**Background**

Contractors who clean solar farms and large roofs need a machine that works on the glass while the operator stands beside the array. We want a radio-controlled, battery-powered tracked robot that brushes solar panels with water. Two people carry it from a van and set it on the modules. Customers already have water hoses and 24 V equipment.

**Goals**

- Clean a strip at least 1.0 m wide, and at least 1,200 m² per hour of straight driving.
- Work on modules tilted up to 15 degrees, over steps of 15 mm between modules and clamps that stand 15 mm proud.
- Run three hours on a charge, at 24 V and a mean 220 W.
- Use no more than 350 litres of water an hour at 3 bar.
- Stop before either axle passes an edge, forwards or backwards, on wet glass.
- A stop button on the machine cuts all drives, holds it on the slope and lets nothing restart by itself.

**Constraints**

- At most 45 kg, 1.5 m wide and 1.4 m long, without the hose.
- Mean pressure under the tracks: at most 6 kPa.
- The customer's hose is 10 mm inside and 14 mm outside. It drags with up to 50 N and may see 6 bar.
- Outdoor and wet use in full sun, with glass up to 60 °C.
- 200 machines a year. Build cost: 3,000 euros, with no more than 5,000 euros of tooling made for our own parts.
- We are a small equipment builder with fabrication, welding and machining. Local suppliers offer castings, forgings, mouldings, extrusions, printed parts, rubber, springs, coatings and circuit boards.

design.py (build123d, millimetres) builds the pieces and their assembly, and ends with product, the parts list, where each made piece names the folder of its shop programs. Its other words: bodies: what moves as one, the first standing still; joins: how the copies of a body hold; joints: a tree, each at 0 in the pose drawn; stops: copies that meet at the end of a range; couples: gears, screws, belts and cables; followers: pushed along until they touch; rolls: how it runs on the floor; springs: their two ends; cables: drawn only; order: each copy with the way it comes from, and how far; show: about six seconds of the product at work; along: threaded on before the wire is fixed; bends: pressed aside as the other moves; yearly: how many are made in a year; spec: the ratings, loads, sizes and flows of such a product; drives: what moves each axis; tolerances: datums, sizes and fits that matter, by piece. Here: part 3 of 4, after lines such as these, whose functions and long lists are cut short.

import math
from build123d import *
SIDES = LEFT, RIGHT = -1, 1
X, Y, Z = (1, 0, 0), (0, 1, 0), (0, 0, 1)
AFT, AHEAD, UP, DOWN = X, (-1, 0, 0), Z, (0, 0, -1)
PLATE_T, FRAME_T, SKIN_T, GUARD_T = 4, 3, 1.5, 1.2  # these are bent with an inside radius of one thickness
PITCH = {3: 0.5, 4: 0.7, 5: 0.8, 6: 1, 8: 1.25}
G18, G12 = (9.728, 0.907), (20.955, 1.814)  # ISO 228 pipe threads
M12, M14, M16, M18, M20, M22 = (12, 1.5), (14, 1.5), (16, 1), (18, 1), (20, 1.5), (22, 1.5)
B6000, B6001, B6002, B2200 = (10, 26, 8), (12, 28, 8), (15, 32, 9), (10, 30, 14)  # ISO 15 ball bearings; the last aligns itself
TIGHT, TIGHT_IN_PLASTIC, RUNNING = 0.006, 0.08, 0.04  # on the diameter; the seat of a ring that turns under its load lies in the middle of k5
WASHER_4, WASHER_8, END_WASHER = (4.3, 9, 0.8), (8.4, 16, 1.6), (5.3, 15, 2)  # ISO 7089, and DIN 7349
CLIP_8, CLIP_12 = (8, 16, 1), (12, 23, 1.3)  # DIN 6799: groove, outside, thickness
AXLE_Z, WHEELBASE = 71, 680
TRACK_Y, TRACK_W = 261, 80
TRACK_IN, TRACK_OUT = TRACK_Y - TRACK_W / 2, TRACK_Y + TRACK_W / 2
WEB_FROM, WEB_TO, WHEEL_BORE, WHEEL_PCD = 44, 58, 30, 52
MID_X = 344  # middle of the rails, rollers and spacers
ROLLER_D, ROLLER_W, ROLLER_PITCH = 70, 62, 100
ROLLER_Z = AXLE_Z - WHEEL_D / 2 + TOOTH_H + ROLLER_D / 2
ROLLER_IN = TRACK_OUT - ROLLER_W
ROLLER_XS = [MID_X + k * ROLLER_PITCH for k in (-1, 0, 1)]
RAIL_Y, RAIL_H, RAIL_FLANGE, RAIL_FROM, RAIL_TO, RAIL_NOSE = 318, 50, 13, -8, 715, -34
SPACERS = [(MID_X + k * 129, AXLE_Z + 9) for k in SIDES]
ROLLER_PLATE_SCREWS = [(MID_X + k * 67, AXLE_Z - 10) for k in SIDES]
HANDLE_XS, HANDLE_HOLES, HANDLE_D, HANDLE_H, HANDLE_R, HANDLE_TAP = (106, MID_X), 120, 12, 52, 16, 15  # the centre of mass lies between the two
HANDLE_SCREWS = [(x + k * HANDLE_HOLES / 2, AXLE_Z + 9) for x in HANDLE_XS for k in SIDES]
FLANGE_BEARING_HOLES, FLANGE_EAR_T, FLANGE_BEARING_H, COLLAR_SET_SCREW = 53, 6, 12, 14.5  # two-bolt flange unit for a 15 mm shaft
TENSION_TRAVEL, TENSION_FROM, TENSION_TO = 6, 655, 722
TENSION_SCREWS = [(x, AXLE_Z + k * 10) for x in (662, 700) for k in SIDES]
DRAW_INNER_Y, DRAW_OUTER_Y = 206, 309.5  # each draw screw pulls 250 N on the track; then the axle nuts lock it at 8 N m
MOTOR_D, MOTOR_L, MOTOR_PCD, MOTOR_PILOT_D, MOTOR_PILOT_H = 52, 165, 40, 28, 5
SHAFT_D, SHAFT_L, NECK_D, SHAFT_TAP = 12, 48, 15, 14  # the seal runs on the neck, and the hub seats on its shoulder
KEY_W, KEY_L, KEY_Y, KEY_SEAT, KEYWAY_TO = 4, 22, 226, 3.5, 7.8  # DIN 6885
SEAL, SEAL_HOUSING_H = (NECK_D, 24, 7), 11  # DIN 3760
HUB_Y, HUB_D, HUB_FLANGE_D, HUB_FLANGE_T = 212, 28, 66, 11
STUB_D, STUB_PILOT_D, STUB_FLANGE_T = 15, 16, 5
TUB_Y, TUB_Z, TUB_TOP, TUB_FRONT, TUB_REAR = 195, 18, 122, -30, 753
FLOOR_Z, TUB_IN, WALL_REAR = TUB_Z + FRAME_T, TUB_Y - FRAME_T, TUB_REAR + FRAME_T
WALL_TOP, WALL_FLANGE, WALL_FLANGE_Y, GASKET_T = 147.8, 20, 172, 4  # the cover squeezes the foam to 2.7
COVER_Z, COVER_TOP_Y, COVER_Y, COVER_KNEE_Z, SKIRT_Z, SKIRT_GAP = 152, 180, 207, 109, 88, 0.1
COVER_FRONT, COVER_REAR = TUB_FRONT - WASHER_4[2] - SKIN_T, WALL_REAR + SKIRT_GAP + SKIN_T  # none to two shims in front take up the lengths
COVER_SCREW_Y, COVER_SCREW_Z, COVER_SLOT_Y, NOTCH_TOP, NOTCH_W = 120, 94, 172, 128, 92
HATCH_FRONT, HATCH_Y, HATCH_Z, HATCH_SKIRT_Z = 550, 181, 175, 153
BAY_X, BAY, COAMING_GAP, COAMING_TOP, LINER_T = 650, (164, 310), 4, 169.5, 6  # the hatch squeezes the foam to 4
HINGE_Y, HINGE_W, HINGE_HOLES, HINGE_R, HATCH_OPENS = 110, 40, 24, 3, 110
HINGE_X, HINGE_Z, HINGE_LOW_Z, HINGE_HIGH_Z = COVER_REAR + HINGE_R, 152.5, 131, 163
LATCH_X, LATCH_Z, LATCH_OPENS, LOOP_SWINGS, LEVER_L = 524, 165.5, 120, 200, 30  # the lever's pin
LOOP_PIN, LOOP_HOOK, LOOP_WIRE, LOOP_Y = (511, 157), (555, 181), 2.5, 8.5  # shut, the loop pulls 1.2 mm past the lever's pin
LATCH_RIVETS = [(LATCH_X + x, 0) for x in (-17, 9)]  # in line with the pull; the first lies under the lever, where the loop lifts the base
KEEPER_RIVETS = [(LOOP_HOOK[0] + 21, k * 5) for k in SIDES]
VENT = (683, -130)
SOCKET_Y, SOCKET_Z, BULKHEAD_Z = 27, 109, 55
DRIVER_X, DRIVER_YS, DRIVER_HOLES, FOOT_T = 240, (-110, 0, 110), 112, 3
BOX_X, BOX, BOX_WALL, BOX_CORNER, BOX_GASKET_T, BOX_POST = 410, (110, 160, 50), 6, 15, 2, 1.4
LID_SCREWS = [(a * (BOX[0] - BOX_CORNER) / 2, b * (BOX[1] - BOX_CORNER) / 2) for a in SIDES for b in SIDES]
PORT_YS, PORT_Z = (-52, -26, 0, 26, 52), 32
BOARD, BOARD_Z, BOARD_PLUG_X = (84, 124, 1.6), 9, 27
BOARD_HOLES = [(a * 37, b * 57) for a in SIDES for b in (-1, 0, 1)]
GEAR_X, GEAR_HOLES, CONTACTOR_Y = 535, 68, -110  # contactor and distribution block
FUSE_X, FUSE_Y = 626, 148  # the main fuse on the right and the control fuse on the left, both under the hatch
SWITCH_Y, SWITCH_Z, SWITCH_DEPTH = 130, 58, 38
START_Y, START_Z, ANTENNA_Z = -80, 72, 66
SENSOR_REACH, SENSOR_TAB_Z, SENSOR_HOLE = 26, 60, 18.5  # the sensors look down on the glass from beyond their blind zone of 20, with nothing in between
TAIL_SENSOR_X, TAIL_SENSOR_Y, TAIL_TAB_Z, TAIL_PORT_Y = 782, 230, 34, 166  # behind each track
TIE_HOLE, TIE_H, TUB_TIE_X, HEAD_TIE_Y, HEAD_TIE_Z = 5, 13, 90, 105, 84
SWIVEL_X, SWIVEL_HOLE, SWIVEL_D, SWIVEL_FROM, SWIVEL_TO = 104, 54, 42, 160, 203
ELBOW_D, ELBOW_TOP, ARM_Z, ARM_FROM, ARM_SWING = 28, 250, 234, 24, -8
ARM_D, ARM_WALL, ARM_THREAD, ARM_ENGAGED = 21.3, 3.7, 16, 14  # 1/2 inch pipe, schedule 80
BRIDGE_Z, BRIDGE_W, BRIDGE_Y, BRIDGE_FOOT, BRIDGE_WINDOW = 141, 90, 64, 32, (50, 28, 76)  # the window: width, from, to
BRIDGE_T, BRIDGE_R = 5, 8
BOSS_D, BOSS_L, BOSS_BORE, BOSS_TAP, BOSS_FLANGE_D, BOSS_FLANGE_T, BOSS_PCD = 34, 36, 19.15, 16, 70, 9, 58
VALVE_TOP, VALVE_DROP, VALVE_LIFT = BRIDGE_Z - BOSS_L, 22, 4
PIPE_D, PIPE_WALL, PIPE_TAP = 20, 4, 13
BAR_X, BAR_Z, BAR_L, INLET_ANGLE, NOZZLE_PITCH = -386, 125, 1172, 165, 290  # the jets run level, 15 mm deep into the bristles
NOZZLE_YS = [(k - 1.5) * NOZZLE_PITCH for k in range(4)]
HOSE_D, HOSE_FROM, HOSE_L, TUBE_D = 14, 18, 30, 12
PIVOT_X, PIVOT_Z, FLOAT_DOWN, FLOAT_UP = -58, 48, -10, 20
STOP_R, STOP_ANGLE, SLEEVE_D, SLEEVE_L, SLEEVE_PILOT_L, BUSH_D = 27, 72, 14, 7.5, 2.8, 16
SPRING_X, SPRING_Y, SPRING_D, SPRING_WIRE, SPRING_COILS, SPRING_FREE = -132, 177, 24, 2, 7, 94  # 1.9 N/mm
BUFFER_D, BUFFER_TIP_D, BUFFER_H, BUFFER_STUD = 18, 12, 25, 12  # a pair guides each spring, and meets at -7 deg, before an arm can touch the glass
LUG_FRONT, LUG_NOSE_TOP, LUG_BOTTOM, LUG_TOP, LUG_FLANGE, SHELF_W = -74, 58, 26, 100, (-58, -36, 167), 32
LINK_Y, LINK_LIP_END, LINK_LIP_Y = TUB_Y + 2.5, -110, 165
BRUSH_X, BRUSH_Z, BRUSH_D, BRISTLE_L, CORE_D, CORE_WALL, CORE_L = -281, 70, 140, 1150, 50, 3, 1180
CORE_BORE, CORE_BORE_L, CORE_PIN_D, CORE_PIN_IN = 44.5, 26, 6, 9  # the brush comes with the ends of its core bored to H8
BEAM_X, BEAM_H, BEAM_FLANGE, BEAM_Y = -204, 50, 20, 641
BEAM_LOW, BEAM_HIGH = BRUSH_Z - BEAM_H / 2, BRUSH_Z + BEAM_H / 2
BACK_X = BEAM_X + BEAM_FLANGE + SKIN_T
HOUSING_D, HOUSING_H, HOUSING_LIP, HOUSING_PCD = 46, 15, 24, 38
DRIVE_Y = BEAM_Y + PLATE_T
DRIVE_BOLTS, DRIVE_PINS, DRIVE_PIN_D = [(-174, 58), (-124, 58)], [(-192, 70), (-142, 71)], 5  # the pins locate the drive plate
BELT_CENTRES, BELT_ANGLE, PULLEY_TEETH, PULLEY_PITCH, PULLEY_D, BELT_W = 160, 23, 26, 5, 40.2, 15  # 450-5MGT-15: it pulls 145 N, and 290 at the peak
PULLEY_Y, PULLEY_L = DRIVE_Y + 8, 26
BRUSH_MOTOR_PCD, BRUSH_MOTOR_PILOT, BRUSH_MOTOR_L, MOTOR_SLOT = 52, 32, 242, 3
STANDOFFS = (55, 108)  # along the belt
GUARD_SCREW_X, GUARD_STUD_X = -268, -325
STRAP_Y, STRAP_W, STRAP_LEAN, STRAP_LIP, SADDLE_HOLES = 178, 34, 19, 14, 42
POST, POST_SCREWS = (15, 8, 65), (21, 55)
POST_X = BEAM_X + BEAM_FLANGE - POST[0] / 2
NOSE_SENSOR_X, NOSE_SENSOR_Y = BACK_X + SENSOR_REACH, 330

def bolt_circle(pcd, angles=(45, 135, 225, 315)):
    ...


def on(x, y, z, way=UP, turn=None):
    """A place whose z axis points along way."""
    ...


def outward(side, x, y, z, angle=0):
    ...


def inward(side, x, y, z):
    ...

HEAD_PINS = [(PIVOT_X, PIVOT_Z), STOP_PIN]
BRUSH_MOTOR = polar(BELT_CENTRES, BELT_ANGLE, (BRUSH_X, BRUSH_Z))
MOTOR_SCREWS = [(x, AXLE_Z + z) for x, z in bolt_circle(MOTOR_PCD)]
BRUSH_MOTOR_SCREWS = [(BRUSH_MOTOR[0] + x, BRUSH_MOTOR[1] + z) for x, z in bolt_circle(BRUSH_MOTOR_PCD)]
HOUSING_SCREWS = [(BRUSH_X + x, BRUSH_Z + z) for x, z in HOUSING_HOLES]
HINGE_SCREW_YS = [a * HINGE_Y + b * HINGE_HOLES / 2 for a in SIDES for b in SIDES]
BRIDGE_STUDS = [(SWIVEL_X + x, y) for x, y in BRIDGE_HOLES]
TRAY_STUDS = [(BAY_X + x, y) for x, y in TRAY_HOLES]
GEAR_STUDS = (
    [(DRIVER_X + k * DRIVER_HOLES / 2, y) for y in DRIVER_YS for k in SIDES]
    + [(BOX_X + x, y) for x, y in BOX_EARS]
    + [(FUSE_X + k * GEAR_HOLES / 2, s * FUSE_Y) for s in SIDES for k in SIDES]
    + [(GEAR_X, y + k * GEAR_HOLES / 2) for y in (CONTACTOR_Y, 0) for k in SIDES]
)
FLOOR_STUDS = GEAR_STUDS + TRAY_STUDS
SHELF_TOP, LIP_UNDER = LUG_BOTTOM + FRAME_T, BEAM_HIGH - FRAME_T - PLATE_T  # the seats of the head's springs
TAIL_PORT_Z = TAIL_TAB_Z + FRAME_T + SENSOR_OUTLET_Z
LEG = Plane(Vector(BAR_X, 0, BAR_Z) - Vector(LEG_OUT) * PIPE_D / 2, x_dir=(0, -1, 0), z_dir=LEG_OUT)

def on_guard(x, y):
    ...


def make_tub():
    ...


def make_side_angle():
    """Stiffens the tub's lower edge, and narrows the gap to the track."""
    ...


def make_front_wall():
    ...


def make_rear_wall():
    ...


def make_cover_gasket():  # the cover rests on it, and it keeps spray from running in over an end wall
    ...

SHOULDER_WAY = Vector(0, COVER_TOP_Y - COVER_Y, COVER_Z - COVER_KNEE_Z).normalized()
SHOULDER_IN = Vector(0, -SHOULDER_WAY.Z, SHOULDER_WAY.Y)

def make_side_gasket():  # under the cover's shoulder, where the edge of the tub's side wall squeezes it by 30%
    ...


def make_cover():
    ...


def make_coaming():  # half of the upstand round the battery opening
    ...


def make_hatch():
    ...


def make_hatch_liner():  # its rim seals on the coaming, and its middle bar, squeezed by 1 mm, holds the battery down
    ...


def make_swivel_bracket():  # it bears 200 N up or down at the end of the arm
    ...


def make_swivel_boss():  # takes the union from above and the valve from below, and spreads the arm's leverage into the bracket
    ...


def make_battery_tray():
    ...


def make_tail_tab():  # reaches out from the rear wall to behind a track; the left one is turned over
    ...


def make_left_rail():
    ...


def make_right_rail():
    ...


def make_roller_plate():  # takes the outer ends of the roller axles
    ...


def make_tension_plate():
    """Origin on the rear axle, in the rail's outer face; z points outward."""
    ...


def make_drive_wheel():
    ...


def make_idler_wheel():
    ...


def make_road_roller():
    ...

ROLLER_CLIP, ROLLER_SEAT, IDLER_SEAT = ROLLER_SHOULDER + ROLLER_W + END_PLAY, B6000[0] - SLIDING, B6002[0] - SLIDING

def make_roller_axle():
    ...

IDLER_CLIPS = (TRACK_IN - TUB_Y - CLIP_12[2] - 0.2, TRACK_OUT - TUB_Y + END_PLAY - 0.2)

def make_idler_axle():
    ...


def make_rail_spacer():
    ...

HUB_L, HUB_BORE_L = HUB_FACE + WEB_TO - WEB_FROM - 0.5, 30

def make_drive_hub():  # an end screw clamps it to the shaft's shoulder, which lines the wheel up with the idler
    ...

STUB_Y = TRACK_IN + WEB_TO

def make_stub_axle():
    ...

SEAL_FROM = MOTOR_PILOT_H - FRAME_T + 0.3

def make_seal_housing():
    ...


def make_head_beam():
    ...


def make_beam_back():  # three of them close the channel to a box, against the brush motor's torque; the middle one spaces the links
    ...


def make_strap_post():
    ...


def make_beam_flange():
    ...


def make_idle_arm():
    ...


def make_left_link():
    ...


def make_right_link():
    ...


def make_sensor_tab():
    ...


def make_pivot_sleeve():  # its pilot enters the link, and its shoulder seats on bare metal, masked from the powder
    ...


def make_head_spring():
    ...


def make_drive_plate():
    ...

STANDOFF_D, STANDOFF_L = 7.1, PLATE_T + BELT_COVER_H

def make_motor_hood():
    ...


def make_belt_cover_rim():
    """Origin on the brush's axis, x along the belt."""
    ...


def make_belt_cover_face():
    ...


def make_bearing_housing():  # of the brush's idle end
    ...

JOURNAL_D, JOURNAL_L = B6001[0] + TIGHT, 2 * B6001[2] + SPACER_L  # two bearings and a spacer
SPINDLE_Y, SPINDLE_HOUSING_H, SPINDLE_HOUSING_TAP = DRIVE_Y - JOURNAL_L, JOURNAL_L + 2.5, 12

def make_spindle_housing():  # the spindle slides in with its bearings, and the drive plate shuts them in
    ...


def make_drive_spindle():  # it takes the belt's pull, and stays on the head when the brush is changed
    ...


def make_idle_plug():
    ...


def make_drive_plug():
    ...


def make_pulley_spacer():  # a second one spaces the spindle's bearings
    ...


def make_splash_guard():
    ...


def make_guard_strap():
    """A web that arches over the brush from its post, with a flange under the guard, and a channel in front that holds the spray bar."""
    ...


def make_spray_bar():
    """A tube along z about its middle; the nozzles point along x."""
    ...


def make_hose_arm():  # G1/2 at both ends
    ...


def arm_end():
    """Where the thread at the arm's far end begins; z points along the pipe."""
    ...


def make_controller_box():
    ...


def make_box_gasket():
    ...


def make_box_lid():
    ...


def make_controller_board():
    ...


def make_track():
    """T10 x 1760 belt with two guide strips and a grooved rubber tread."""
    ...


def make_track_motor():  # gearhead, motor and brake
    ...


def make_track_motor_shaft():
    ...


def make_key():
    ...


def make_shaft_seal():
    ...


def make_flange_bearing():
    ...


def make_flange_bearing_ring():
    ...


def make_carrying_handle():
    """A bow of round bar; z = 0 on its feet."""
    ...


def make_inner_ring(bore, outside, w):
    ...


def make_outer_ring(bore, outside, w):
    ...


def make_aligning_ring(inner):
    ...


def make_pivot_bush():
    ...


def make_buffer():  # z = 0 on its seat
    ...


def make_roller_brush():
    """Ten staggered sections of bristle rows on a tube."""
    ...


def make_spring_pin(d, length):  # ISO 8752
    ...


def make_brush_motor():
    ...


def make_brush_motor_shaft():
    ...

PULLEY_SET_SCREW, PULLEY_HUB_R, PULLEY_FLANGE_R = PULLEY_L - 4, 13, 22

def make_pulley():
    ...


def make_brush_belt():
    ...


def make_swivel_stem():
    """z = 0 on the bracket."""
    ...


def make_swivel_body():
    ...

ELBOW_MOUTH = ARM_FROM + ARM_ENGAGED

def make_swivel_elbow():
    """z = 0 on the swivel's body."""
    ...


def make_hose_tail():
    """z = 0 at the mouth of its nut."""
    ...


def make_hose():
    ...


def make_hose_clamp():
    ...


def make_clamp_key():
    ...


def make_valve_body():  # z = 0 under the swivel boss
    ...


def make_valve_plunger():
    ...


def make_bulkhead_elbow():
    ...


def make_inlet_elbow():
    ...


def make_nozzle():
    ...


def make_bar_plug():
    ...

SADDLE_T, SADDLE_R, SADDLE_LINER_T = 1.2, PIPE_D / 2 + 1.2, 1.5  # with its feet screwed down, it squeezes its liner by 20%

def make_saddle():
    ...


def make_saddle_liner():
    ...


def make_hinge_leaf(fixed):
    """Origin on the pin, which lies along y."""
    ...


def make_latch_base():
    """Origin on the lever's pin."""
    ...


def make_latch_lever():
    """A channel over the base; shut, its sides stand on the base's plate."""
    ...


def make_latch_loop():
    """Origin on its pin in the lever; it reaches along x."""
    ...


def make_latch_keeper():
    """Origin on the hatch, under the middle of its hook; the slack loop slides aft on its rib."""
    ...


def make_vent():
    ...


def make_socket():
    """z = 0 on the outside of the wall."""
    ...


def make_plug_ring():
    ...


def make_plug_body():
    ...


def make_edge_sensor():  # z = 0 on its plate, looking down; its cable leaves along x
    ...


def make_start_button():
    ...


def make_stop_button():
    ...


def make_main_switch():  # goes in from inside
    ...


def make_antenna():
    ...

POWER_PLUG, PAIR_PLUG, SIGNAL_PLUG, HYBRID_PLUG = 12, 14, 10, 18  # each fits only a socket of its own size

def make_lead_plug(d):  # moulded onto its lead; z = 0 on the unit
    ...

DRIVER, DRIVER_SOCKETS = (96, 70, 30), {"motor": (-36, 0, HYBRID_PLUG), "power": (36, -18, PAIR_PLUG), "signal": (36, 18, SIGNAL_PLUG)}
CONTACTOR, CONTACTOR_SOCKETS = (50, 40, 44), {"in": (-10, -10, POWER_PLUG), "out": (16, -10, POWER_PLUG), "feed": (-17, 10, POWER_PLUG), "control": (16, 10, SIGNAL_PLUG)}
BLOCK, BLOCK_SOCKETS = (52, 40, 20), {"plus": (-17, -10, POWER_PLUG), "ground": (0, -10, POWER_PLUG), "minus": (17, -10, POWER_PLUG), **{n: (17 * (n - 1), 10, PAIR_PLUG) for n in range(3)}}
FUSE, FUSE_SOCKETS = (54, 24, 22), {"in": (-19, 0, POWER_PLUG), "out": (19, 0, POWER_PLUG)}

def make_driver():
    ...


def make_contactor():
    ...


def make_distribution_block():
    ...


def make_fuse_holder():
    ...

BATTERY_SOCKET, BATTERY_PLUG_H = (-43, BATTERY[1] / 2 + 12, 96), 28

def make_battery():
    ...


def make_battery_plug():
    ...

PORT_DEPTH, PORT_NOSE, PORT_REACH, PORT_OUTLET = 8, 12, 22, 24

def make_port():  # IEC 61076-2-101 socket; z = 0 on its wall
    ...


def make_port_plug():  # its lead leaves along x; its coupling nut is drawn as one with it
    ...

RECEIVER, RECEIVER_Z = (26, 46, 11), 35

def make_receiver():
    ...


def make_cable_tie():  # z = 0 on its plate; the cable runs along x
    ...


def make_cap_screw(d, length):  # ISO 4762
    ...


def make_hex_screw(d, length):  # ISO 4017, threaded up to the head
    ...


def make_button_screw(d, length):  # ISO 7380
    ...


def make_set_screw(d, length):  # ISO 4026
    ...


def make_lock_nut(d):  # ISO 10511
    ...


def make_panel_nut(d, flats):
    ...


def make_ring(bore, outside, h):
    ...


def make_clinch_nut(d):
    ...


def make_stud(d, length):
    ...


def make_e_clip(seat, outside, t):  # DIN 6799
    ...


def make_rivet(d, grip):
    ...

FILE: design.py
# ================================================================ assembly
WEB_Y = RAIL_Y + FRAME_T
BOX_AT = Pos(BOX_X, 0, FLOOR_Z)
CONTACTOR_AT, BLOCK_AT = (Pos(GEAR_X, y, FLOOR_Z) * Rot(Z=90) for y in (CONTACTOR_Y, 0))
CONTROL_FUSE_AT, FUSE_AT = (Pos(FUSE_X, s * FUSE_Y, FLOOR_Z) for s in SIDES)
DRIVERS_AT = [Pos(DRIVER_X, y, FLOOR_Z) for y in DRIVER_YS]
BATTERY_AT = Pos(BAY_X, 0, FLOOR_Z + SKIN_T)
UNITS = {  # each has its place, size and sockets
    **{f"Motor driver-{n}": (place, DRIVER, DRIVER_SOCKETS) for n, place in enumerate(DRIVERS_AT, 1)},
    "Contactor-1": (CONTACTOR_AT, CONTACTOR, CONTACTOR_SOCKETS), "Distribution block-1": (BLOCK_AT, BLOCK, BLOCK_SOCKETS),
    "Fuse holder-1": (FUSE_AT, FUSE, FUSE_SOCKETS), "Control fuse holder-1": (CONTROL_FUSE_AT, FUSE, FUSE_SOCKETS),
}
PLUGGED = {d: [(unit, place * Pos(x, y, size[2])) for unit, (place, size, sockets) in UNITS.items() for x, y, plug in sockets.values() if plug == d]
           for d in (POWER_PLUG, PAIR_PLUG, SIGNAL_PLUG, HYBRID_PLUG)}
PORTS = [BOX_AT * on(k * BOX[0] / 2, y, PORT_Z, (k, 0, 0), UP) for k in SIDES for y in PORT_YS] + [on(WALL_REAR, s * TAIL_PORT_Y, TAIL_PORT_Z, AFT, (0, s, 0)) for s in SIDES]
LID_Z = BOX[2] + BOX_POST
BAR_AT = outward(RIGHT, BAR_X, 0, BAR_Z)
BELT_AT = outward(RIGHT, BRUSH_X, 0, BRUSH_Z, BELT_ANGLE)
BRUSH_TURN = BELT_ANGLE + 180 / PULLEY_TEETH
PULLEYS = [outward(RIGHT, BRUSH_X, PULLEY_Y, BRUSH_Z, BRUSH_TURN), outward(RIGHT, BRUSH_MOTOR[0], PULLEY_Y, BRUSH_MOTOR[1], BRUSH_TURN)]
INLET_AT = BAR_AT * Rot(Z=INLET_ANGLE) * on(PIPE_D / 2, 0, 0, X, Z)
SWING = Pos(SWIVEL_X, 0, 0) * Rot(Z=ARM_SWING)
ARM_AT = SWING * Pos(ARM_FROM, 0, ARM_Z)
TAIL_AT = ARM_AT * arm_end().location * Pos(0, 0, ARM_THREAD - ARM_ENGAGED)
CLAMP_AT = TAIL_AT * Pos(0, 0, HOSE_FROM + 8)
PANEL_HOLES = [(-SOCKET_Y, SOCKET_Z), (SOCKET_Y, SOCKET_Z), (0, BULKHEAD_Z)]
NOSE_TABS = [Pos(NOSE_SENSOR_X, s * NOSE_SENSOR_Y, SENSOR_TAB_Z) for s in SIDES]
SENSORS = [Pos(x, s * y, z) * Rot(Z=-90 * s) for x, y, z in ((TAIL_SENSOR_X, TAIL_SENSOR_Y, TAIL_TAB_Z), (NOSE_SENSOR_X, NOSE_SENSOR_Y, SENSOR_TAB_Z)) for s in SIDES]
SHOULDER = Vector(0, COVER_Y, COVER_KNEE_Z) + SHOULDER_IN * SKIN_T  # on the inside of the cover's slope
SIDE_GASKET_AT = SHOULDER + SHOULDER_WAY * (Vector(0, TUB_Y, TUB_TOP) - SHOULDER).dot(SHOULDER_WAY)
SIDE_GASKETS = [on((TUB_FRONT + FRAME_T + TUB_REAR) / 2, s * SIDE_GASKET_AT.Y, SIDE_GASKET_AT.Z, (0, s * SHOULDER_IN.Y, SHOULDER_IN.Z)) for s in SIDES]
FLANGE_BEARINGS = [on(0, s * RAIL_Y, AXLE_Z, (0, -s, 0), DOWN) for s in SIDES]  # the collar's screw points up
LOOP_ANGLE = math.degrees(math.atan2(LOOP_HOOK[1] - LOOP_PIN[1], LOOP_HOOK[0] - LOOP_PIN[0]))
SOCKETS = {s: on(TUB_FRONT, s * SOCKET_Y, SOCKET_Z, AHEAD) for s in SIDES}
ROLLER_BEARINGS = [outward(s, x, ROLLER_IN + k * (ROLLER_W - B6000[2]), ROLLER_Z) for s in SIDES for x in ROLLER_XS for k in (0, 1)]
IDLER_BEARINGS = [outward(s, WHEELBASE, TRACK_IN + k * (TRACK_W - B6002[2]), AXLE_Z) for s in SIDES for k in (0, 1)]
IDLE_BEARING, SPINDLE_HOUSING_AT = outward(LEFT, BRUSH_X, BEAM_Y, BRUSH_Z), inward(RIGHT, BRUSH_X, DRIVE_Y, BRUSH_Z)
SPINDLE_AT = outward(RIGHT, BRUSH_X, SPINDLE_Y, BRUSH_Z, BRUSH_TURN)
SPINDLE_BEARINGS = [SPINDLE_AT * Pos(0, 0, z) for z in (0, JOURNAL_L - B6001[2])]
SADDLES = [Pos(0, k * STRAP_Y, 0) * LEG.location for k in SIDES]
FLIP = Rot(X=180)

if __name__ == "__main__":
    clinch4, clinch5, clinch6 = (make_clinch_nut(d) for d in (4, 5, 6))
    nut4, nut5, nut6, nut8 = (make_lock_nut(d) for d in (4, 5, 6, 8))
    button4x6, button4x8, button4x10, button4x12, button4x20 = (make_button_screw(4, length) for length in (6, 8, 10, 12, 20))
    button5x8, button5x10, button5x12, button5x16, button6x16 = (make_button_screw(*size) for size in ((5, 8), (5, 10), (5, 12), (5, 16), (6, 16)))
    cap5x12, cap5x25, cap5x30, cap6x20 = (make_cap_screw(*size) for size in ((5, 12), (5, 25), (5, 30), (6, 20)))
    hex5x55, hex5x90 = (make_hex_screw(5, length) for length in (55, 90))
    button3x6, button3x8, stud, stud5, rivet = make_button_screw(3, 6), make_button_screw(3, 8), make_stud(4, 12), make_stud(5, 16), make_rivet(3, 3)
    washer4, washer8, clip8, clip12 = make_ring(*WASHER_4), make_ring(*WASHER_8), make_e_clip(*CLIP_8), make_e_clip(*CLIP_12)
    inner, outer = ({size: make(*size) for size in (B6000, B6001, B6002)} for make in (make_inner_ring, make_outer_ring))
    set4x4, end_washer, standoff = make_set_screw(4, 4), make_ring(*END_WASHER), make_ring(4, STANDOFF_D, STANDOFF_L)
    nut12, nut16, nut18, nut20, nut22 = (make_panel_nut(*size) for size in ((12, 17), (16, 19), (18, 24), (20, 24), (22, 27)))
    motor, motor_shaft, key, seal, seal_housing = make_track_motor(), make_track_motor_shaft(), make_key(), make_shaft_seal(), make_seal_housing()
    hub, drive_wheel, stub, idler, idler_axle = make_drive_hub(), make_drive_wheel(), make_stub_axle(), make_idler_wheel(), make_idler_axle()
    roller, roller_axle, roller_plate, spacer, track = make_road_roller(), make_roller_axle(), make_roller_plate(), make_rail_spacer(), make_track()
    side_angle, flange_bearing, flange_ring, tension_plate = make_side_angle(), make_flange_bearing(), make_flange_bearing_ring(), make_tension_plate()
    carrying_handle = make_carrying_handle()
    gasket, coaming, fixed_leaf, moving_leaf = make_cover_gasket(), make_coaming(), make_hinge_leaf(True), make_hinge_leaf(False)
    driver, socket, plug_ring, plug_body, sensor = make_driver(), make_socket(), make_plug_ring(), make_plug_body(), make_edge_sensor()
    bush, sleeve, sensor_tab, tail_tab, strap = make_pivot_bush(), make_pivot_sleeve(), make_sensor_tab(), make_tail_tab(), make_guard_strap()
    pulley, pulley_spacer, saddle, saddle_liner, nozzle, bar_plug = make_pulley(), make_pulley_spacer(), make_saddle(), make_saddle_liner(), make_nozzle(), make_bar_plug()
    beam_back, post, fuse_holder, cable_tie, side_gasket = make_beam_back(), make_strap_post(), make_fuse_holder(), make_cable_tie(), make_side_gasket()
    spring, buffer, spring_pin, locating_pin = make_head_spring(), make_buffer(), make_spring_pin(CORE_PIN_D, CORE_D), make_spring_pin(DRIVE_PIN_D, 2 * PLATE_T)
    port, port_plug, lead_plug = make_port(), make_port_plug(), {d: make_lead_plug(d) for d in PLUGGED}

    assembly = Compound(children=[
        Location() * make_tub(),  # Tub-1
        Location() * make_front_wall(),  # Front wall-1
        Location() * make_rear_wall(),  # Rear wall-1
        *[Pos((TUB_FRONT + TUB_REAR) / 2, s * TUB_Y, TUB_Z) * Rot(Z=90 - 90 * s) * side_angle for s in SIDES],  # Side angle
        *[Pos(x, y, TUB_Z) * stud for x, y in FLOOR_STUDS],  # Floor stud
        *[Pos(x, y, FLOOR_Z + FOOT_T) * nut4 for x, y in GEAR_STUDS],  # Floor nut
        *[Pos(x, y, FLOOR_Z + SKIN_T) * nut4 for x, y in TRAY_STUDS],  # Floor nut
        *[Pos(x, y, TUB_Z) * stud5 for x, y in BRIDGE_STUDS],  # Bracket stud
        *[Pos(x, y, FLOOR_Z + BRIDGE_T) * nut5 for x, y in BRIDGE_STUDS],  # Bracket nut

        *[on(TUB_FRONT + FRAME_T, k * COVER_SCREW_Y, COVER_SCREW_Z, AFT) * clinch4 for k in SIDES],  # Wall nut
        *[on(TUB_REAR, y, HINGE_LOW_Z, AHEAD) * clinch4 for y in HINGE_SCREW_YS],  # Wall nut
        *[outward(s, PIVOT_X, TUB_Y, PIVOT_Z) * bush for s in SIDES],  # Pivot bush
        *[Pos(SPRING_X, s * SPRING_Y, SHELF_TOP) * spring for s in SIDES],  # Head spring
        *[on(SPRING_X, s * SPRING_Y, z, facing) * buffer for z, facing in ((SHELF_TOP, UP), (LIP_UNDER, DOWN)) for s in SIDES],  # Buffer
        *[on(SPRING_X, s * SPRING_Y, z, facing) * nut5 for z, facing in ((LUG_BOTTOM, DOWN), (LIP_UNDER + PLATE_T, UP)) for s in SIDES],  # Buffer nut

        *[outward(s, 0, TUB_IN, AXLE_Z) * motor for s in SIDES],  # Track gearmotor
        *[outward(s, 0, TUB_IN, AXLE_Z) * motor_shaft for s in SIDES],  # Track gearmotor shaft
        *[outward(s, 0, TUB_Y, AXLE_Z) * seal_housing for s in SIDES],  # Seal housing
        *[outward(s, 0, TUB_Y + SEAL_FROM, AXLE_Z) * seal for s in SIDES],  # Shaft seal
        *[outward(s, x, TUB_Y + SEAL_HOUSING_H, z) * cap5x25 for s in SIDES for x, z in MOTOR_SCREWS],  # Motor screw, thread lock
        *[outward(s, 0, KEY_Y, AXLE_Z) * key for s in SIDES],  # Key
        *[outward(s, 0, HUB_Y, AXLE_Z) * hub for s in SIDES],  # Drive hub
        *[outward(s, 0, HUB_Y + HUB_BORE_L, AXLE_Z) * end_washer for s in SIDES],  # Hub washer
        *[outward(s, 0, HUB_Y + HUB_BORE_L + END_WASHER[2], AXLE_Z) * cap5x12 for s in SIDES],  # Hub screw, thread lock
        *[outward(s, 0, TRACK_IN, AXLE_Z) * drive_wheel for s in SIDES],  # Drive wheel
        *[outward(s, 0, STUB_Y, AXLE_Z) * stub for s in SIDES],  # Stub axle
        *[outward(s, x, STUB_Y + STUB_FLANGE_T, AXLE_Z + z) * cap5x30 for s in SIDES for x, z in bolt_circle(WHEEL_PCD)],  # Wheel screw, thread lock

        *[outward(s, WHEELBASE, TUB_Y, AXLE_Z) * idler_axle for s in SIDES],  # Idler axle
        *[outward(s, WHEELBASE, TRACK_IN, AXLE_Z) * idler for s in SIDES],  # Idler wheel
        *[place * inner[B6002] for place in IDLER_BEARINGS],  # Idler bearing inner ring
        *[place * outer[B6002] for place in IDLER_BEARINGS],  # Idler bearing outer ring
        *[outward(s, WHEELBASE, y, AXLE_Z) * clip12 for s in SIDES for y in (TUB_Y + IDLER_CLIPS[0], TUB_Y + IDLER_CLIPS[1])],  # Idler clip
        *[inward(s, WHEELBASE, TUB_IN, AXLE_Z) * washer8 for s in SIDES],  # Axle washer
        *[inward(s, WHEELBASE, TUB_IN - WASHER_8[2], AXLE_Z) * nut8 for s in SIDES],  # Axle nut
        *[outward(s, WHEELBASE, WEB_Y + FRAME_T, AXLE_Z) * nut8 for s in SIDES],  # Axle nut
        *[on(WALL_REAR, s * DRAW_INNER_Y, AXLE_Z, AFT) * hex5x90 for s in SIDES],  # Inner draw screw, thread lock
        *[on(TENSION_TO, s * DRAW_OUTER_Y, AXLE_Z, AFT) * hex5x55 for s in SIDES],  # Outer draw screw, thread lock

        *[outward(s, x, TUB_Y, ROLLER_Z) * roller_axle for s in SIDES for x in ROLLER_XS],  # Roller axle
        *[outward(s, x, ROLLER_IN, ROLLER_Z) * roller for s in SIDES for x in ROLLER_XS],  # Road roller
        *[place * inner[B6000] for place in ROLLER_BEARINGS],  # Roller bearing inner ring
        *[place * outer[B6000] for place in ROLLER_BEARINGS],  # Roller bearing outer ring
        *[outward(s, x, TUB_Y + ROLLER_CLIP, ROLLER_Z) * clip8 for s in SIDES for x in ROLLER_XS],  # Roller clip
        *[inward(s, x, TUB_IN, ROLLER_Z) * button6x16 for s in SIDES for x in ROLLER_XS],  # Roller axle screw, thread lock
        *[outward(s, x, TUB_Y, z) * spacer for s in SIDES for x, z in SPACERS],  # Rail spacer
        *[inward(s, x, TUB_IN, z) * button6x16 for s in SIDES for x, z in SPACERS],  # Spacer screw, thread lock
        *[outward(s, 0, TRACK_IN, AXLE_Z) * track for s in SIDES],  # Track belt

        Pos(0, -RAIL_Y, AXLE_Z) * make_left_rail(),  # Left rail-1
        Pos(0, RAIL_Y, AXLE_Z) * make_right_rail(),  # Right rail-1
        *[outward(s, x, WEB_Y, z) * button6x16 for s in SIDES for x, z in SPACERS],  # Rail screw, thread lock
        *[inward(s, 0, RAIL_Y, AXLE_Z) * flange_bearing for s in SIDES],  # Flange bearing
        *[place * flange_ring for place in FLANGE_BEARINGS],  # Flange bearing inner ring
        *[Pos(0, s * (RAIL_Y - COLLAR_SET_SCREW), AXLE_Z + (STUB_D - RUNNING) / 2 + 4) * set4x4 for s in SIDES],  # Collar set screw
        *[outward(s, k * FLANGE_BEARING_HOLES / 2, WEB_Y, AXLE_Z) * button5x16 for s in SIDES for k in SIDES],  # Flange screw
        *[inward(s, k * FLANGE_BEARING_HOLES / 2, RAIL_Y - FLANGE_EAR_T, AXLE_Z) * nut5 for s in SIDES for k in SIDES],  # Flange nut
        *[Pos(MID_X, s * (RAIL_Y - FRAME_T / 2), ROLLER_Z) * roller_plate for s in SIDES],  # Roller plate
        *[inward(s, x, RAIL_Y - FRAME_T, z) * clinch4 for s in SIDES for x, z in ROLLER_PLATE_SCREWS],  # Roller plate nut
        *[outward(s, x, WEB_Y, z) * button4x10 for s in SIDES for x, z in ROLLER_PLATE_SCREWS],  # Roller plate screw, thread lock
        *[outward(s, WHEELBASE, WEB_Y, AXLE_Z) * tension_plate for s in SIDES],  # Tension plate
        *[inward(s, x, RAIL_Y, z) * clinch4 for s in SIDES for x, z in TENSION_SCREWS],  # Rail nut
        *[outward(s, x, WEB_Y + FRAME_T, z) * button4x10 for s in SIDES for x, z in TENSION_SCREWS],  # Tension plate screw, thread lock
        *[outward(s, x, WEB_Y, HANDLE_SCREWS[0][1]) * carrying_handle for s in SIDES for x in HANDLE_XS],  # Carrying handle
        *[inward(s, x, RAIL_Y, z) * button6x16 for s in SIDES for x, z in HANDLE_SCREWS],  # Handle screw, thread lock

        *[place * driver for place in DRIVERS_AT],  # Motor driver
        CONTACTOR_AT * make_contactor(),  # Contactor-1
        BLOCK_AT * make_distribution_block(),  # Distribution block-1
        FUSE_AT * fuse_holder,  # Fuse holder-1
        CONTROL_FUSE_AT * fuse_holder,  # Control fuse holder-1
        Pos(BAY_X, 0, FLOOR_Z) * make_battery_tray(),  # Battery tray-1
        BATTERY_AT * make_battery(),  # Battery-1
        BATTERY_AT * Pos(*BATTERY_SOCKET) * make_battery_plug(),  # Battery plug-1
        *[place * lead_plug[POWER_PLUG] for _, place in PLUGGED[POWER_PLUG]],  # Power plug
        *[place * lead_plug[PAIR_PLUG] for _, place in PLUGGED[PAIR_PLUG]],  # Driver supply plug
        *[place * lead_plug[SIGNAL_PLUG] for _, place in PLUGGED[SIGNAL_PLUG]],  # Signal plug
        *[place * lead_plug[HYBRID_PLUG] for _, place in PLUGGED[HYBRID_PLUG]],  # Motor lead plug
        BOX_AT * make_controller_box(),  # Controller box-1
        BOX_AT * Pos(0, 0, BOARD_Z) * make_controller_board(),  # Controller board-1
        *[BOX_AT * Pos(x, y, BOARD_Z + BOARD[2]) * button3x6 for x, y in BOARD_HOLES],  # Board screw
        *[place * port for place in PORTS],  # Port socket
        *[place * port_plug for place in PORTS],  # Port plug
        BOX_AT * Pos(0, 0, BOX[2]) * make_box_gasket(),  # Box gasket-1
        BOX_AT * Pos(0, 0, LID_Z) * make_box_lid(),  # Box lid-1
        BOX_AT * on(0, BOX[1] / 2 - BOX_WALL, RECEIVER_Z, Y, Z) * make_receiver(),  # Radio receiver-1
        *[BOX_AT * Pos(x, y, LID_Z + FOOT_T) * button3x8 for x, y in LID_SCREWS],  # Lid screw
        on(WALL_REAR, -SWITCH_Y, SWITCH_Z, AFT) * make_stop_button(),  # Emergency stop button-1
        on(WALL_REAR, SWITCH_Y, SWITCH_Z, AFT) * make_main_switch(),  # Main switch-1
        on(TUB_REAR, -SWITCH_Y, SWITCH_Z, AHEAD) * nut22,  # Switch nut-1
        on(WALL_REAR, SWITCH_Y, SWITCH_Z, AFT) * nut22,  # Switch nut-2
        on(WALL_REAR, START_Y, START_Z, AFT) * make_start_button(),  # Start button-1
        on(TUB_REAR, START_Y, START_Z, AHEAD) * nut16,  # Start button nut-1
        on(WALL_REAR, 0, ANTENNA_Z, AFT) * make_antenna(),  # Antenna-1
        on(TUB_REAR, 0, ANTENNA_Z, AHEAD) * nut12,  # Small panel nut-1
        *[on(TUB_REAR, s * TAIL_PORT_Y, TAIL_PORT_Z, AHEAD) * nut12 for s in SIDES],  # Port nut
        *[on(0, 0, TAIL_TAB_Z + FRAME_T / 2, (0, 0, s)) * tail_tab for s in SIDES],  # Tail tab
        *[place * sensor_tab for place in NOSE_TABS],  # Sensor tab
        *[place * Pos(0, 0, FRAME_T) * sensor for place in SENSORS],  # Edge sensor
        *[place * FLIP * nut18 for place in SENSORS],  # Sensor nut
        SOCKETS[LEFT] * socket,  # Sensor socket-1
        SOCKETS[LEFT] * plug_ring,  # Sensor plug ring-1
        SOCKETS[LEFT] * plug_body,  # Sensor plug-1
        SOCKETS[RIGHT] * socket,  # Motor socket-1
        SOCKETS[RIGHT] * plug_ring,  # Motor plug ring-1
        SOCKETS[RIGHT] * plug_body,  # Motor plug-1
        *[inward(s, TUB_TIE_X, BRIDGE_Y - BRIDGE_T, SOCKET_Z) * cable_tie for s in SIDES],  # Cable tie
        *[on(BACK_X, s * HEAD_TIE_Y, HEAD_TIE_Z, AFT) * cable_tie for s in SIDES],  # Cable tie
        on(TUB_FRONT, 0, BULKHEAD_Z, AHEAD) * make_bulkhead_elbow(),  # Bulkhead elbow-1
        *[on(TUB_FRONT + FRAME_T, y, z, AFT) * nut20 for y, z in PANEL_HOLES],  # Panel nut

        Pos(SWIVEL_X, 0, FLOOR_Z) * make_swivel_bracket(),  # Swivel bracket-1
        Pos(SWIVEL_X, 0, BRIDGE_Z) * make_swivel_boss(),  # Swivel boss-1
        *[Pos(SWIVEL_X + x, y, BRIDGE_Z) * button5x16 for x, y in bolt_circle(BOSS_PCD)],  # Boss screw, thread lock
        Pos(SWIVEL_X, 0, VALVE_TOP) * make_valve_body(),  # Water valve-1
        Pos(SWIVEL_X, 0, VALVE_TOP) * make_valve_plunger(),  # Water valve plunger-1
        Pos(SWIVEL_X, 0, BRIDGE_Z) * make_swivel_stem(),  # Swivel stem-1
        Pos(SWIVEL_X, 0, SWIVEL_FROM) * make_swivel_body(),  # Swivel body-1
        SWING * Pos(0, 0, SWIVEL_TO) * make_swivel_elbow(),  # Swivel elbow-1
        ARM_AT * make_hose_arm(),  # Hose arm-1
        TAIL_AT * make_hose_tail(),  # Hose tail-1
        TAIL_AT * Pos(0, 0, HOSE_FROM) * make_hose(),  # Supply hose-1
        CLAMP_AT * make_hose_clamp(),  # Hose clamp-1
        CLAMP_AT * make_clamp_key(),  # Hose clamp key-1

        *[Pos(x, 0, WALL_TOP) * gasket for x in (TUB_FRONT + WALL_FLANGE / 2 + FRAME_T, WALL_REAR - WALL_FLANGE / 2 - FRAME_T)],  # Cover gasket
        *[place * side_gasket for place in SIDE_GASKETS],  # Side gasket
        Location() * make_cover(),  # Cover-1
        *[Pos(BAY_X, 0, COVER_Z) * Rot(Z=turn) * coaming for turn in (0, 180)],  # Coaming
        *[on(TUB_FRONT, k * COVER_SCREW_Y, COVER_SCREW_Z, AHEAD) * washer4 for k in SIDES],  # Cover shim
        *[on(COVER_FRONT, k * COVER_SCREW_Y, COVER_SCREW_Z, AHEAD) * button4x10 for k in SIDES],  # Cover screw, thread lock
        *[on(COVER_REAR + SKIN_T, y, HINGE_LOW_Z, AFT) * button4x10 for y in HINGE_SCREW_YS],  # Cover screw, thread lock
        *[Pos(HINGE_X, k * HINGE_Y, HINGE_Z) * fixed_leaf for k in SIDES],  # Hinge fixed leaf
        *[Pos(HINGE_X, k * HINGE_Y, HINGE_Z) * moving_leaf for k in SIDES],  # Hinge moving leaf
        Location() * make_hatch(),  # Hatch-1
        *[on(COVER_REAR - SKIN_T, y, HINGE_HIGH_Z, AHEAD) * clinch4 for y in HINGE_SCREW_YS],  # Hatch nut
        *[on(COVER_REAR + SKIN_T, y, HINGE_HIGH_Z, AFT) * button4x6 for y in HINGE_SCREW_YS],  # Hatch screw, thread lock
        Pos(BAY_X, 0, HATCH_Z - SKIN_T - LINER_T) * make_hatch_liner(),  # Hatch liner-1
        Pos(*VENT, HATCH_Z) * make_vent(),  # Vent plug-1
        on(*VENT, HATCH_Z - SKIN_T, DOWN) * nut12,  # Small panel nut-2
        Pos(LATCH_X, 0, LATCH_Z) * make_latch_base(),  # Latch base-1
        Pos(LATCH_X, 0, LATCH_Z) * make_latch_lever(),  # Latch lever-1
        Pos(LOOP_PIN[0], 0, LOOP_PIN[1]) * Rot(Y=-LOOP_ANGLE) * make_latch_loop(),  # Latch loop-1
        Pos(LOOP_HOOK[0], 0, HATCH_Z) * make_latch_keeper(),  # Latch keeper-1
        *[Pos(x, y, z + SKIN_T) * rivet for places, z in ((LATCH_RIVETS, COVER_Z), (KEEPER_RIVETS, HATCH_Z)) for x, y in places],  # Latch rivet

        Location() * make_head_beam(),  # Head beam-1
        Location() * make_beam_flange(),  # Beam flange-1
        Location() * make_idle_arm(),  # Idle arm-1
        Location() * make_left_link(),  # Left link-1
        Location() * make_right_link(),  # Right link-1
        *[Pos(BACK_X, k * (2 * LINK_Y + PLATE_T), BRUSH_Z) * beam_back for k in (-1, 0, 1)],  # Beam back
        *[Pos(POST_X, k * STRAP_Y + (STRAP_W + POST[1]) / 2, BEAM_HIGH) * post for k in SIDES],  # Strap post
        *[outward(s, x, LINK_Y + PLATE_T, z) * clinch6 for s in SIDES for x, z in HEAD_PINS],  # Link nut
        *[inward(s, x, LINK_Y, z) * sleeve for s in SIDES for x, z in HEAD_PINS],  # Pivot sleeve
        *[inward(s, x, LINK_Y - SLEEVE_L - 2, z) * cap6x20 for s in SIDES for x, z in HEAD_PINS],  # Pivot screw, thread lock
        Location() * make_drive_plate(),  # Drive plate-1
        Location() * make_motor_hood(),  # Motor hood-1
        *[outward(RIGHT, x, DRIVE_Y + PLATE_T, z) * button6x16 for x, z in DRIVE_BOLTS],  # Drive plate screw
        *[inward(RIGHT, x, BEAM_Y, z) * nut6 for x, z in DRIVE_BOLTS],  # Drive plate nut
        *[outward(RIGHT, x, DRIVE_Y, z) * locating_pin for x, z in DRIVE_PINS],  # Locating pin
        IDLE_BEARING * make_bearing_housing(),  # Bearing housing-1
        IDLE_BEARING * make_aligning_ring(True),  # Idle bearing inner ring-1
        IDLE_BEARING * make_aligning_ring(False),  # Idle bearing outer ring-1
        *[inward(LEFT, x, BEAM_Y - FRAME_T, z) * clinch4 for x, z in HOUSING_SCREWS],  # Arm nut
        *[outward(LEFT, x, BEAM_Y + HOUSING_H, z) * button4x20 for x, z in HOUSING_SCREWS],  # Idle housing screw, thread lock
        SPINDLE_HOUSING_AT * make_spindle_housing(),  # Spindle housing-1
        SPINDLE_AT * make_drive_spindle(),  # Drive spindle-1
        *[place * inner[B6001] for place in SPINDLE_BEARINGS],  # Brush bearing inner ring
        *[place * outer[B6001] for place in SPINDLE_BEARINGS],  # Brush bearing outer ring
        *[outward(RIGHT, x, DRIVE_Y + PLATE_T, z) * button4x12 for x, z in HOUSING_SCREWS],  # Housing screw, thread lock
        outward(RIGHT, BRUSH_X, 0, BRUSH_Z, BRUSH_TURN) * make_roller_brush(),  # Roller brush-1
        outward(LEFT, BRUSH_X, CORE_L / 2, BRUSH_Z, BRUSH_TURN) * make_idle_plug(),  # Idle plug-1
        outward(RIGHT, BRUSH_X, CORE_L / 2, BRUSH_Z, BRUSH_TURN) * make_drive_plug(),  # Drive plug-1
        *[outward(s, BRUSH_X, CORE_L / 2 - CORE_PIN_IN, BRUSH_Z, BRUSH_TURN) * Rot(Y=90) * spring_pin for s in SIDES],  # Spring pin
        *[SPINDLE_AT * Pos(0, 0, z) * pulley_spacer for z in (JOURNAL_L, B6001[2])],  # Pulley spacer
        outward(RIGHT, BRUSH_MOTOR[0], DRIVE_Y, BRUSH_MOTOR[1]) * make_brush_motor(),  # Brush gearmotor-1
        outward(RIGHT, BRUSH_MOTOR[0], DRIVE_Y, BRUSH_MOTOR[1], BRUSH_TURN) * make_brush_motor_shaft(),  # Brush gearmotor shaft-1
        *[outward(RIGHT, x, DRIVE_Y + PLATE_T, z) * button5x12 for x, z in BRUSH_MOTOR_SCREWS],  # Brush motor screw, thread lock
        *[place * pulley for place in PULLEYS],  # Pulley
        *[place * Pos(0, 0, PULLEY_L / 2) * key for place in PULLEYS],  # Key
        *[place * on(KEY_SEAT + KEY_W + 4, 0, PULLEY_SET_SCREW, X) * set4x4 for place in PULLEYS],  # Pulley set screw, thread lock
        BELT_AT * Pos(0, 0, PULLEY_Y + 1.5) * make_brush_belt(),  # Brush belt-1
        *[BELT_AT * Pos(s, 0, DRIVE_Y) * standoff for s in STANDOFFS],  # Standoff
        BELT_AT * Pos(0, 0, DRIVE_Y + PLATE_T) * make_belt_cover_rim(),  # Belt cover rim-1
        BELT_AT * Pos(0, 0, DRIVE_Y + STANDOFF_L) * make_belt_cover_face(),  # Belt cover face-1
        *[BELT_AT * Pos(s, 0, DRIVE_Y + STANDOFF_L + SKIN_T) * button4x8 for s in STANDOFFS],  # Belt cover screw, thread lock

        *[Pos(0, k * STRAP_Y, 0) * strap for k in SIDES],  # Guard strap
        *[on(POST_X, k * STRAP_Y + STRAP_W / 2 - FRAME_T, BEAM_HIGH + z, (0, LEFT, 0)) * button5x10 for k in SIDES for z in POST_SCREWS],  # Strap screw, thread lock
        Location() * make_splash_guard(),  # Splash guard-1
        *[on_guard(GUARD_SCREW_X, k * STRAP_Y) * button5x8 for k in SIDES],  # Guard screw, thread lock
        *[on_guard(GUARD_SCREW_X, k * STRAP_Y) * FLIP * Pos(0, 0, GUARD_T + FRAME_T) * clinch5 for k in SIDES],  # Strap nut
        *[on_guard(GUARD_STUD_X, k * STRAP_Y) * FLIP * stud for k in SIDES],  # Guard stud
        *[on_guard(GUARD_STUD_X, k * STRAP_Y) * FLIP * Pos(0, 0, GUARD_T + FRAME_T) * nut4 for k in SIDES],  # Guard nut
        BAR_AT * make_spray_bar(),  # Spray bar-1
        *[BAR_AT * on(PIPE_D / 2, 0, y, X) * nozzle for y in NOZZLE_YS],  # Nozzle
        *[outward(s, BAR_X, BAR_L / 2, BAR_Z) * bar_plug for s in SIDES],  # Bar plug
        INLET_AT * make_inlet_elbow(),  # Inlet elbow-1
        *[place * saddle for place in SADDLES],  # Saddle clip
        *[place * saddle_liner for place in SADDLES],  # Saddle liner
        *[place * Pos(0, k * SADDLE_HOLES / 2, -FRAME_T) * FLIP * clinch4 for place in SADDLES for k in SIDES],  # Saddle nut
        *[place * Pos(0, k * SADDLE_HOLES / 2, SADDLE_T) * button4x8 for place in SADDLES for k in SIDES],  # Saddle screw, thread lock
    ])


# ================================================================ product
def copies(name, *numbers):
    return [f"{name}-{n}" for n in numbers]


def span(name, first, last):
    return copies(name, *range(first, last + 1))


def of_side(name, side, count=1):
    """The copies of a piece that lie on one side; the left ones come first."""
    return span(name, 1, count) if side == LEFT else span(name, count + 1, 2 * count)


def one(name, side):
    return of_side(name, side)[0]


def way(side):
    return [0, side, 0]


def put(pieces, direction=None, travel=40, **more):
    step = {"put": [pieces] if isinstance(pieces, str) else pieces, **more}
    return step | ({"from": list(direction), "travel": travel} if direction else {})


def group(name, *steps):
    return {"group": name, "steps": list(steps)}


def back(direction):
    return [-v for v in direction]


def thread(male, d, pitch, start, end):
    return {"male": male, "d": d, "pitch": pitch, "from": list(start), "to": list(end)}


def axial(male, size, z0, z1, at=(0, 0)):
    d, pitch = size if isinstance(size, tuple) else (size, PITCH[size])
    return thread(male, d, pitch, (*at, z0), (*at, z1))


def made(name, material, finish, **more):
    return {name: {"folder": name.lower().replace(" ", "_"), "material": material, "finish": finish, **more}}


def bought(name, finish, material, grams, *threads, **more):
    return {"bought": name, "finish": finish, "material": material, "grams": grams, **({"threads": list(threads)} if threads else {}), **more}


def sealed_bearing(name, size, *grams):
    return {f"{name} {ring} ring": bought(f"sealed ball bearing {size}, stainless", "stainless steel", "stainless steel 420", g) for ring, g in zip(("inner", "outer"), grams)}


def standard(size, *names):  # thread lock is a nylon patch, which can be reset
    return {name: {"bought": size, "finish": "stainless steel", "material": "stainless steel 304"} for name in names}


SHEET, BAR, STAINLESS, ACETAL, BRASS = "aluminium 5052-H32", "aluminium 6061-T6", "stainless steel 303", "acetal (POM)", "brass CW617N"
ORANGE, WHITE, CREAM, BLACK = "#f47a1c paint", "#f2f0ec paint", "#f1ecda plastic", "black plastic"
TRACK_MOTOR = "geared brushless DC motor 52 mm, 24 V 100 W, 30:1, 8 N m at 100 rpm, IP65, with Hall encoder and power-off brake 0.5 N m"
BRUSH_GEARMOTOR = "geared brushless DC motor 60 mm, 24 V 150 W, 7:1, 3 N m at 430 rpm, IP65, with Hall encoder"
FLANGE_UNIT, UNION = "two-bolt flange bearing unit 15 mm, sealed stainless, with set screws", "ball-bearing rotary union G1/2 10 bar with seal"
VALVE, HINGE, LATCH = "solenoid valve G1/2 24 V 5 W 10 bar IP65, normally closed, with push-in outlet", "stainless torque hinge 40 mm 1 N m with stop", "stainless over-centre draw latch 50 mm with wire loop"
HOSE_CLAMP, SADDLE = "stainless hose clamp 10-16 with thumb key", "rubber-lined saddle pipe clip 20 mm"
SELF_ALIGNING = "self-aligning ball bearing 2200-2RS 10x30x14, stainless"
LEAD_PLUGS = {POWER_PLUG: ("Power plug", "1-pole 50 A", 7), PAIR_PLUG: ("Driver supply plug", "2-pole 20 A", 8), SIGNAL_PLUG: ("Signal plug", "5-pole 2 A", 4),
              HYBRID_PLUG: ("Motor lead plug", "3-pole 20 A with 7 signal poles", 12)}
POLES = {"Sensor": "4-pole 5 A", "Motor": "3-pole 20 A with 6 signal poles"}  # neither plug fits the other's socket

PIECES = {
    **{k: v for name in ("Tub", "Front wall", "Rear wall", "Side angle", "Swivel bracket", "Left rail", "Right rail", "Roller plate", "Head beam", "Beam back", "Beam flange", "Idle arm", "Left link", "Right link",
                         "Sensor tab", "Tail tab", "Drive plate", "Motor hood", "Belt cover rim", "Belt cover face") for k, v in made(name, SHEET, ORANGE).items()},
    **{k: v for name in ("Cover", "Coaming", "Hatch") for k, v in made(name, SHEET, WHITE).items()},
    **{k: v for name in ("Battery tray", "Splash guard", "Guard strap") for k, v in made(name, SHEET, "aluminium").items()},
    **{k: v for name in ("Cover gasket", "Side gasket", "Hatch liner") for k, v in made(name, "foam", "black rubber").items()},  # soft closed-cell EPDM, self-adhesive
    **{k: v for name in ("Drive wheel", "Idler wheel", "Road roller", "Drive plug") for k, v in made(name, ACETAL, CREAM).items()},  # a UV-stabilised grade
    **{k: v for name in ("Drive hub", "Stub axle", "Seal housing", "Rail spacer", "Bearing housing", "Spindle housing", "Idle plug", "Pulley spacer", "Spray bar", "Swivel boss", "Hose arm")
       for k, v in made(name, BAR, "aluminium").items()},
    **{k: v for name in ("Roller axle", "Idler axle", "Pivot sleeve", "Drive spindle") for k, v in made(name, STAINLESS, "stainless steel").items()},
    **made("Strap post", BAR, ORANGE),
    **{k: v for name in ("Tension plate", "Head spring") for k, v in made(name, "stainless steel 304", "stainless steel").items()},
    **made("Controller board", "FR4", "green plastic"),

    "Track gearmotor": bought(TRACK_MOTOR, "dark grey paint", "steel", 1950, *[axial(False, 5, 0, -13, p) for p in bolt_circle(MOTOR_PCD)]),
    "Track gearmotor shaft": bought(TRACK_MOTOR, "steel", "stainless steel 420", 75, axial(False, 5, SHAFT_L, SHAFT_L - SHAFT_TAP)),
    "Brush gearmotor": bought(BRUSH_GEARMOTOR, "dark grey paint", "aluminium", 1850, *[axial(False, 5, 0, -10, p) for p in bolt_circle(BRUSH_MOTOR_PCD)]),
    "Brush gearmotor shaft": bought(BRUSH_GEARMOTOR, "steel", "stainless steel 420", 55),
    "Track belt": bought("toothed belt T10 x 1760 x 80, polyurethane with steel cords, guide strips and grooved rubber tread", "#c42a42 rubber", "rubber", 1450, inside=CREAM),
    "Brush belt": bought("toothed belt 450-5MGT-15, glass cords", "black rubber", "rubber CR", 30),
    "Pulley": bought("toothed pulley 26-5MGT-15, bore 12 with keyway", "aluminium", BAR, 60, thread(False, 4, PITCH[4], (PULLEY_HUB_R, 0, PULLEY_SET_SCREW), (KEYWAY_TO, 0, PULLEY_SET_SCREW))),
    "Roller brush": bought("roller brush 140 x 1150, 0.3 mm nylon bristles on a 50 x 3 aluminium core, its ends bored 44.5 H8", "#17181a plastic", "PA6", 1900),
    "Flange bearing": bought(FLANGE_UNIT, "stainless steel", "stainless steel 304", 65),
    "Flange bearing inner ring": bought(FLANGE_UNIT, "stainless steel", "stainless steel 420", 30, thread(False, 4, PITCH[4], (-11, 0, COLLAR_SET_SCREW), (-STUB_D / 2, 0, COLLAR_SET_SCREW))),
    "Shaft seal": bought("shaft seal DIN 3760 15x24x7", "black rubber", "rubber NBR", 5),
    "Carrying handle": bought("bow handle of 12 mm aluminium bar, 120 mm between its M6 threads", "aluminium", BAR, 62, *[axial(False, 6, 0, HANDLE_TAP, (k * HANDLE_HOLES / 2, 0)) for k in SIDES]),
    "Key": bought("parallel key DIN 6885 A 4x4x22", "steel", "stainless steel 316", 3),
    "Spring pin": bought("spring pin ISO 8752 6x50", "stainless steel", "stainless spring steel 301", 7),
    "Locating pin": bought("spring pin ISO 8752 5x8", "stainless steel", "stainless spring steel 301", 1),
    "Hub washer": bought("thick washer DIN 7349 5.3x15x2", "stainless steel", "stainless steel 304", 2),
    "Idle bearing inner ring": bought(SELF_ALIGNING, "stainless steel", "stainless steel 420", 14),
    "Idle bearing outer ring": bought(SELF_ALIGNING, "stainless steel", "stainless steel 420", 33),
    **sealed_bearing("Roller bearing", "6000-2RS 10x26x8", 4, 15),
    **sealed_bearing("Brush bearing", "6001-2RS 12x28x8", 5, 17),
    **sealed_bearing("Idler bearing", "6002-2RS 15x32x9", 8, 24),
    "Pivot bush": bought("flanged polymer plain bearing 14x16x4", BLACK, ACETAL, 1),
    "Buffer": bought("conical rubber buffer 18 x 25 with M5 stud", "black rubber", "rubber EPDM", 9, axial(True, 5, 0, -BUFFER_STUD)),
    "Battery": bought("lithium-ion battery 25.9 V 30 Ah IP65 with protection board, thermistor and keyed socket", BLACK, "ABS", 4800),
    "Battery plug": bought("keyed battery plug IP67 2-pole 50 A", BLACK, "PA6", 20),
    **{name: bought(f"keyed push-lock plug IP67 {poles}", BLACK, "PA6", grams) for name, poles, grams in LEAD_PLUGS.values()},
    "Port socket": bought("keyed panel socket M12 IP67 5-pole 4 A", BLACK, "PA6", 6, axial(True, M12, 0, -PORT_DEPTH), axial(True, (12, 1), 3.5, PORT_NOSE)),  # each use has its own key, and the antenna a coaxial insert
    "Port plug": bought("keyed angled plug M12 IP67 5-pole 4 A", BLACK, "PA6", 9, axial(False, (12, 1), 4, PORT_NOSE)),
    "Motor driver": bought("brushless motor driver 24 V 20 A, potted, with Hall inputs, brake output and IP67 sockets", "black paint", "aluminium", 300),
    "Contactor": bought("sealed contactor 24 V 50 A, coil 3 W, with a make and a mirror auxiliary contact", BLACK, "PA6", 160),
    "Distribution block": bought("sealed two-pole distribution block 60 A IP65", BLACK, "PA6", 80),
    "Fuse holder": bought("sealed fuse holder with 30 A fuse", BLACK, "PA6", 45),
    "Control fuse holder": bought("sealed fuse holder with 3 A fuse", BLACK, "PA6", 45),
    "Cable tie": bought("stand-off cable tie with a barbed fir-tree foot for a 5 mm hole", BLACK, "PA6", 1),
    "Controller box": bought("flanged ABS enclosure IP65 160 x 110 x 50, with ten M12 entries and M3 brass inserts", "grey plastic", "ABS", 230,
                             *[axial(False, 3, z, z - 6.5, p) for places, z in ((BOARD_HOLES, BOARD_Z), (LID_SCREWS, LID_Z)) for p in places],
                             *[thread(False, *M12, (k * BOX[0] / 2, y, PORT_Z), (k * (BOX[0] / 2 - BOX_WALL), y, PORT_Z)) for k in SIDES for y in PORT_YS]),
    "Box lid": bought("clear lid 160 x 110 of the enclosure", "clear", "PC", 62),
    "Box gasket": bought("foam seal 160 x 110 of the enclosure", "black rubber", "foam", 3),
    "Radio receiver": bought("radio receiver 2.4 GHz 5 V with serial output", BLACK, "ABS", 15),
    "Antenna": bought("panel antenna 2.4 GHz IP67", BLACK, "ASA", 30, axial(True, M12, 0, -12)),
    "Emergency stop button": bought("emergency stop switch 22 mm IP65 24 V 6 A, normally closed, with potted back and leads", "red plastic", "PA6", 45, axial(True, M22, 0, -14)),
    "Start button": bought("push button 16 mm IP67 24 V 2 A, normally open, with potted back and leads", "green plastic", "PA6", 10, axial(True, M16, 0, -10)),
    "Main switch": bought("battery isolator switch 32 V 50 A IP65, with a 22 mm neck, potted back and leads", BLACK, "PA6", 90, axial(True, M22, -FRAME_T, 8)),
    "Edge sensor": bought("ultrasonic sensor M18 24 V IP67, 20 to 150 mm, NPN, with side lead", BLACK, "PBT-GF30", 30, axial(True, M18, 0, -9)),
    **{f"{use} socket": bought(f"circular panel socket IP67 {poles}", BLACK, "PA6", 18, axial(True, M20, 0, -16), axial(True, M20, 3, 15)) for use, poles in POLES.items()},
    **{f"{use} plug ring": bought(f"circular plug IP67 {poles}, with coupling ring", "#f2d21c plastic", "PA6", 14, axial(False, M20, 3, 15)) for use, poles in POLES.items()},
    **{f"{use} plug": bought(f"circular plug IP67 {poles}, with coupling ring", BLACK, "PA6", 24) for use, poles in POLES.items()},
    "Swivel stem": bought(UNION, "stainless steel", "stainless steel 304", 130, axial(True, G12, 0, -15)),
    "Swivel body": bought(UNION, "#d9b93c paint", BRASS, 300, axial(False, G12, SWIVEL_TO - SWIVEL_FROM, SWIVEL_TO - SWIVEL_FROM - 14)),
    "Swivel elbow": bought("brass street elbow R1/2 x G1/2", "#d9b93c paint", BRASS, 220, axial(True, G12, 0, -12), thread(False, *G12, (ELBOW_MOUTH, 0, ARM_Z - SWIVEL_TO), (ARM_FROM - 2, 0, ARM_Z - SWIVEL_TO))),
    "Water valve": bought(VALVE, BLACK, "PA6-GF30", 190, axial(True, G12, 0, 14)),
    "Water valve plunger": bought(VALVE, "stainless steel", "stainless steel 430", 20),
    "Hose tail": bought("barbed hose tail G1/2 female x 10 with sealing ring", "stainless steel", "stainless steel 304", 40, axial(False, G12, 0, ARM_ENGAGED)),
    "Supply hose": bought("water hose 10 x 14, 10 bar", "#b7b078 rubber", "TPU", 5, tube=HOSE_D),
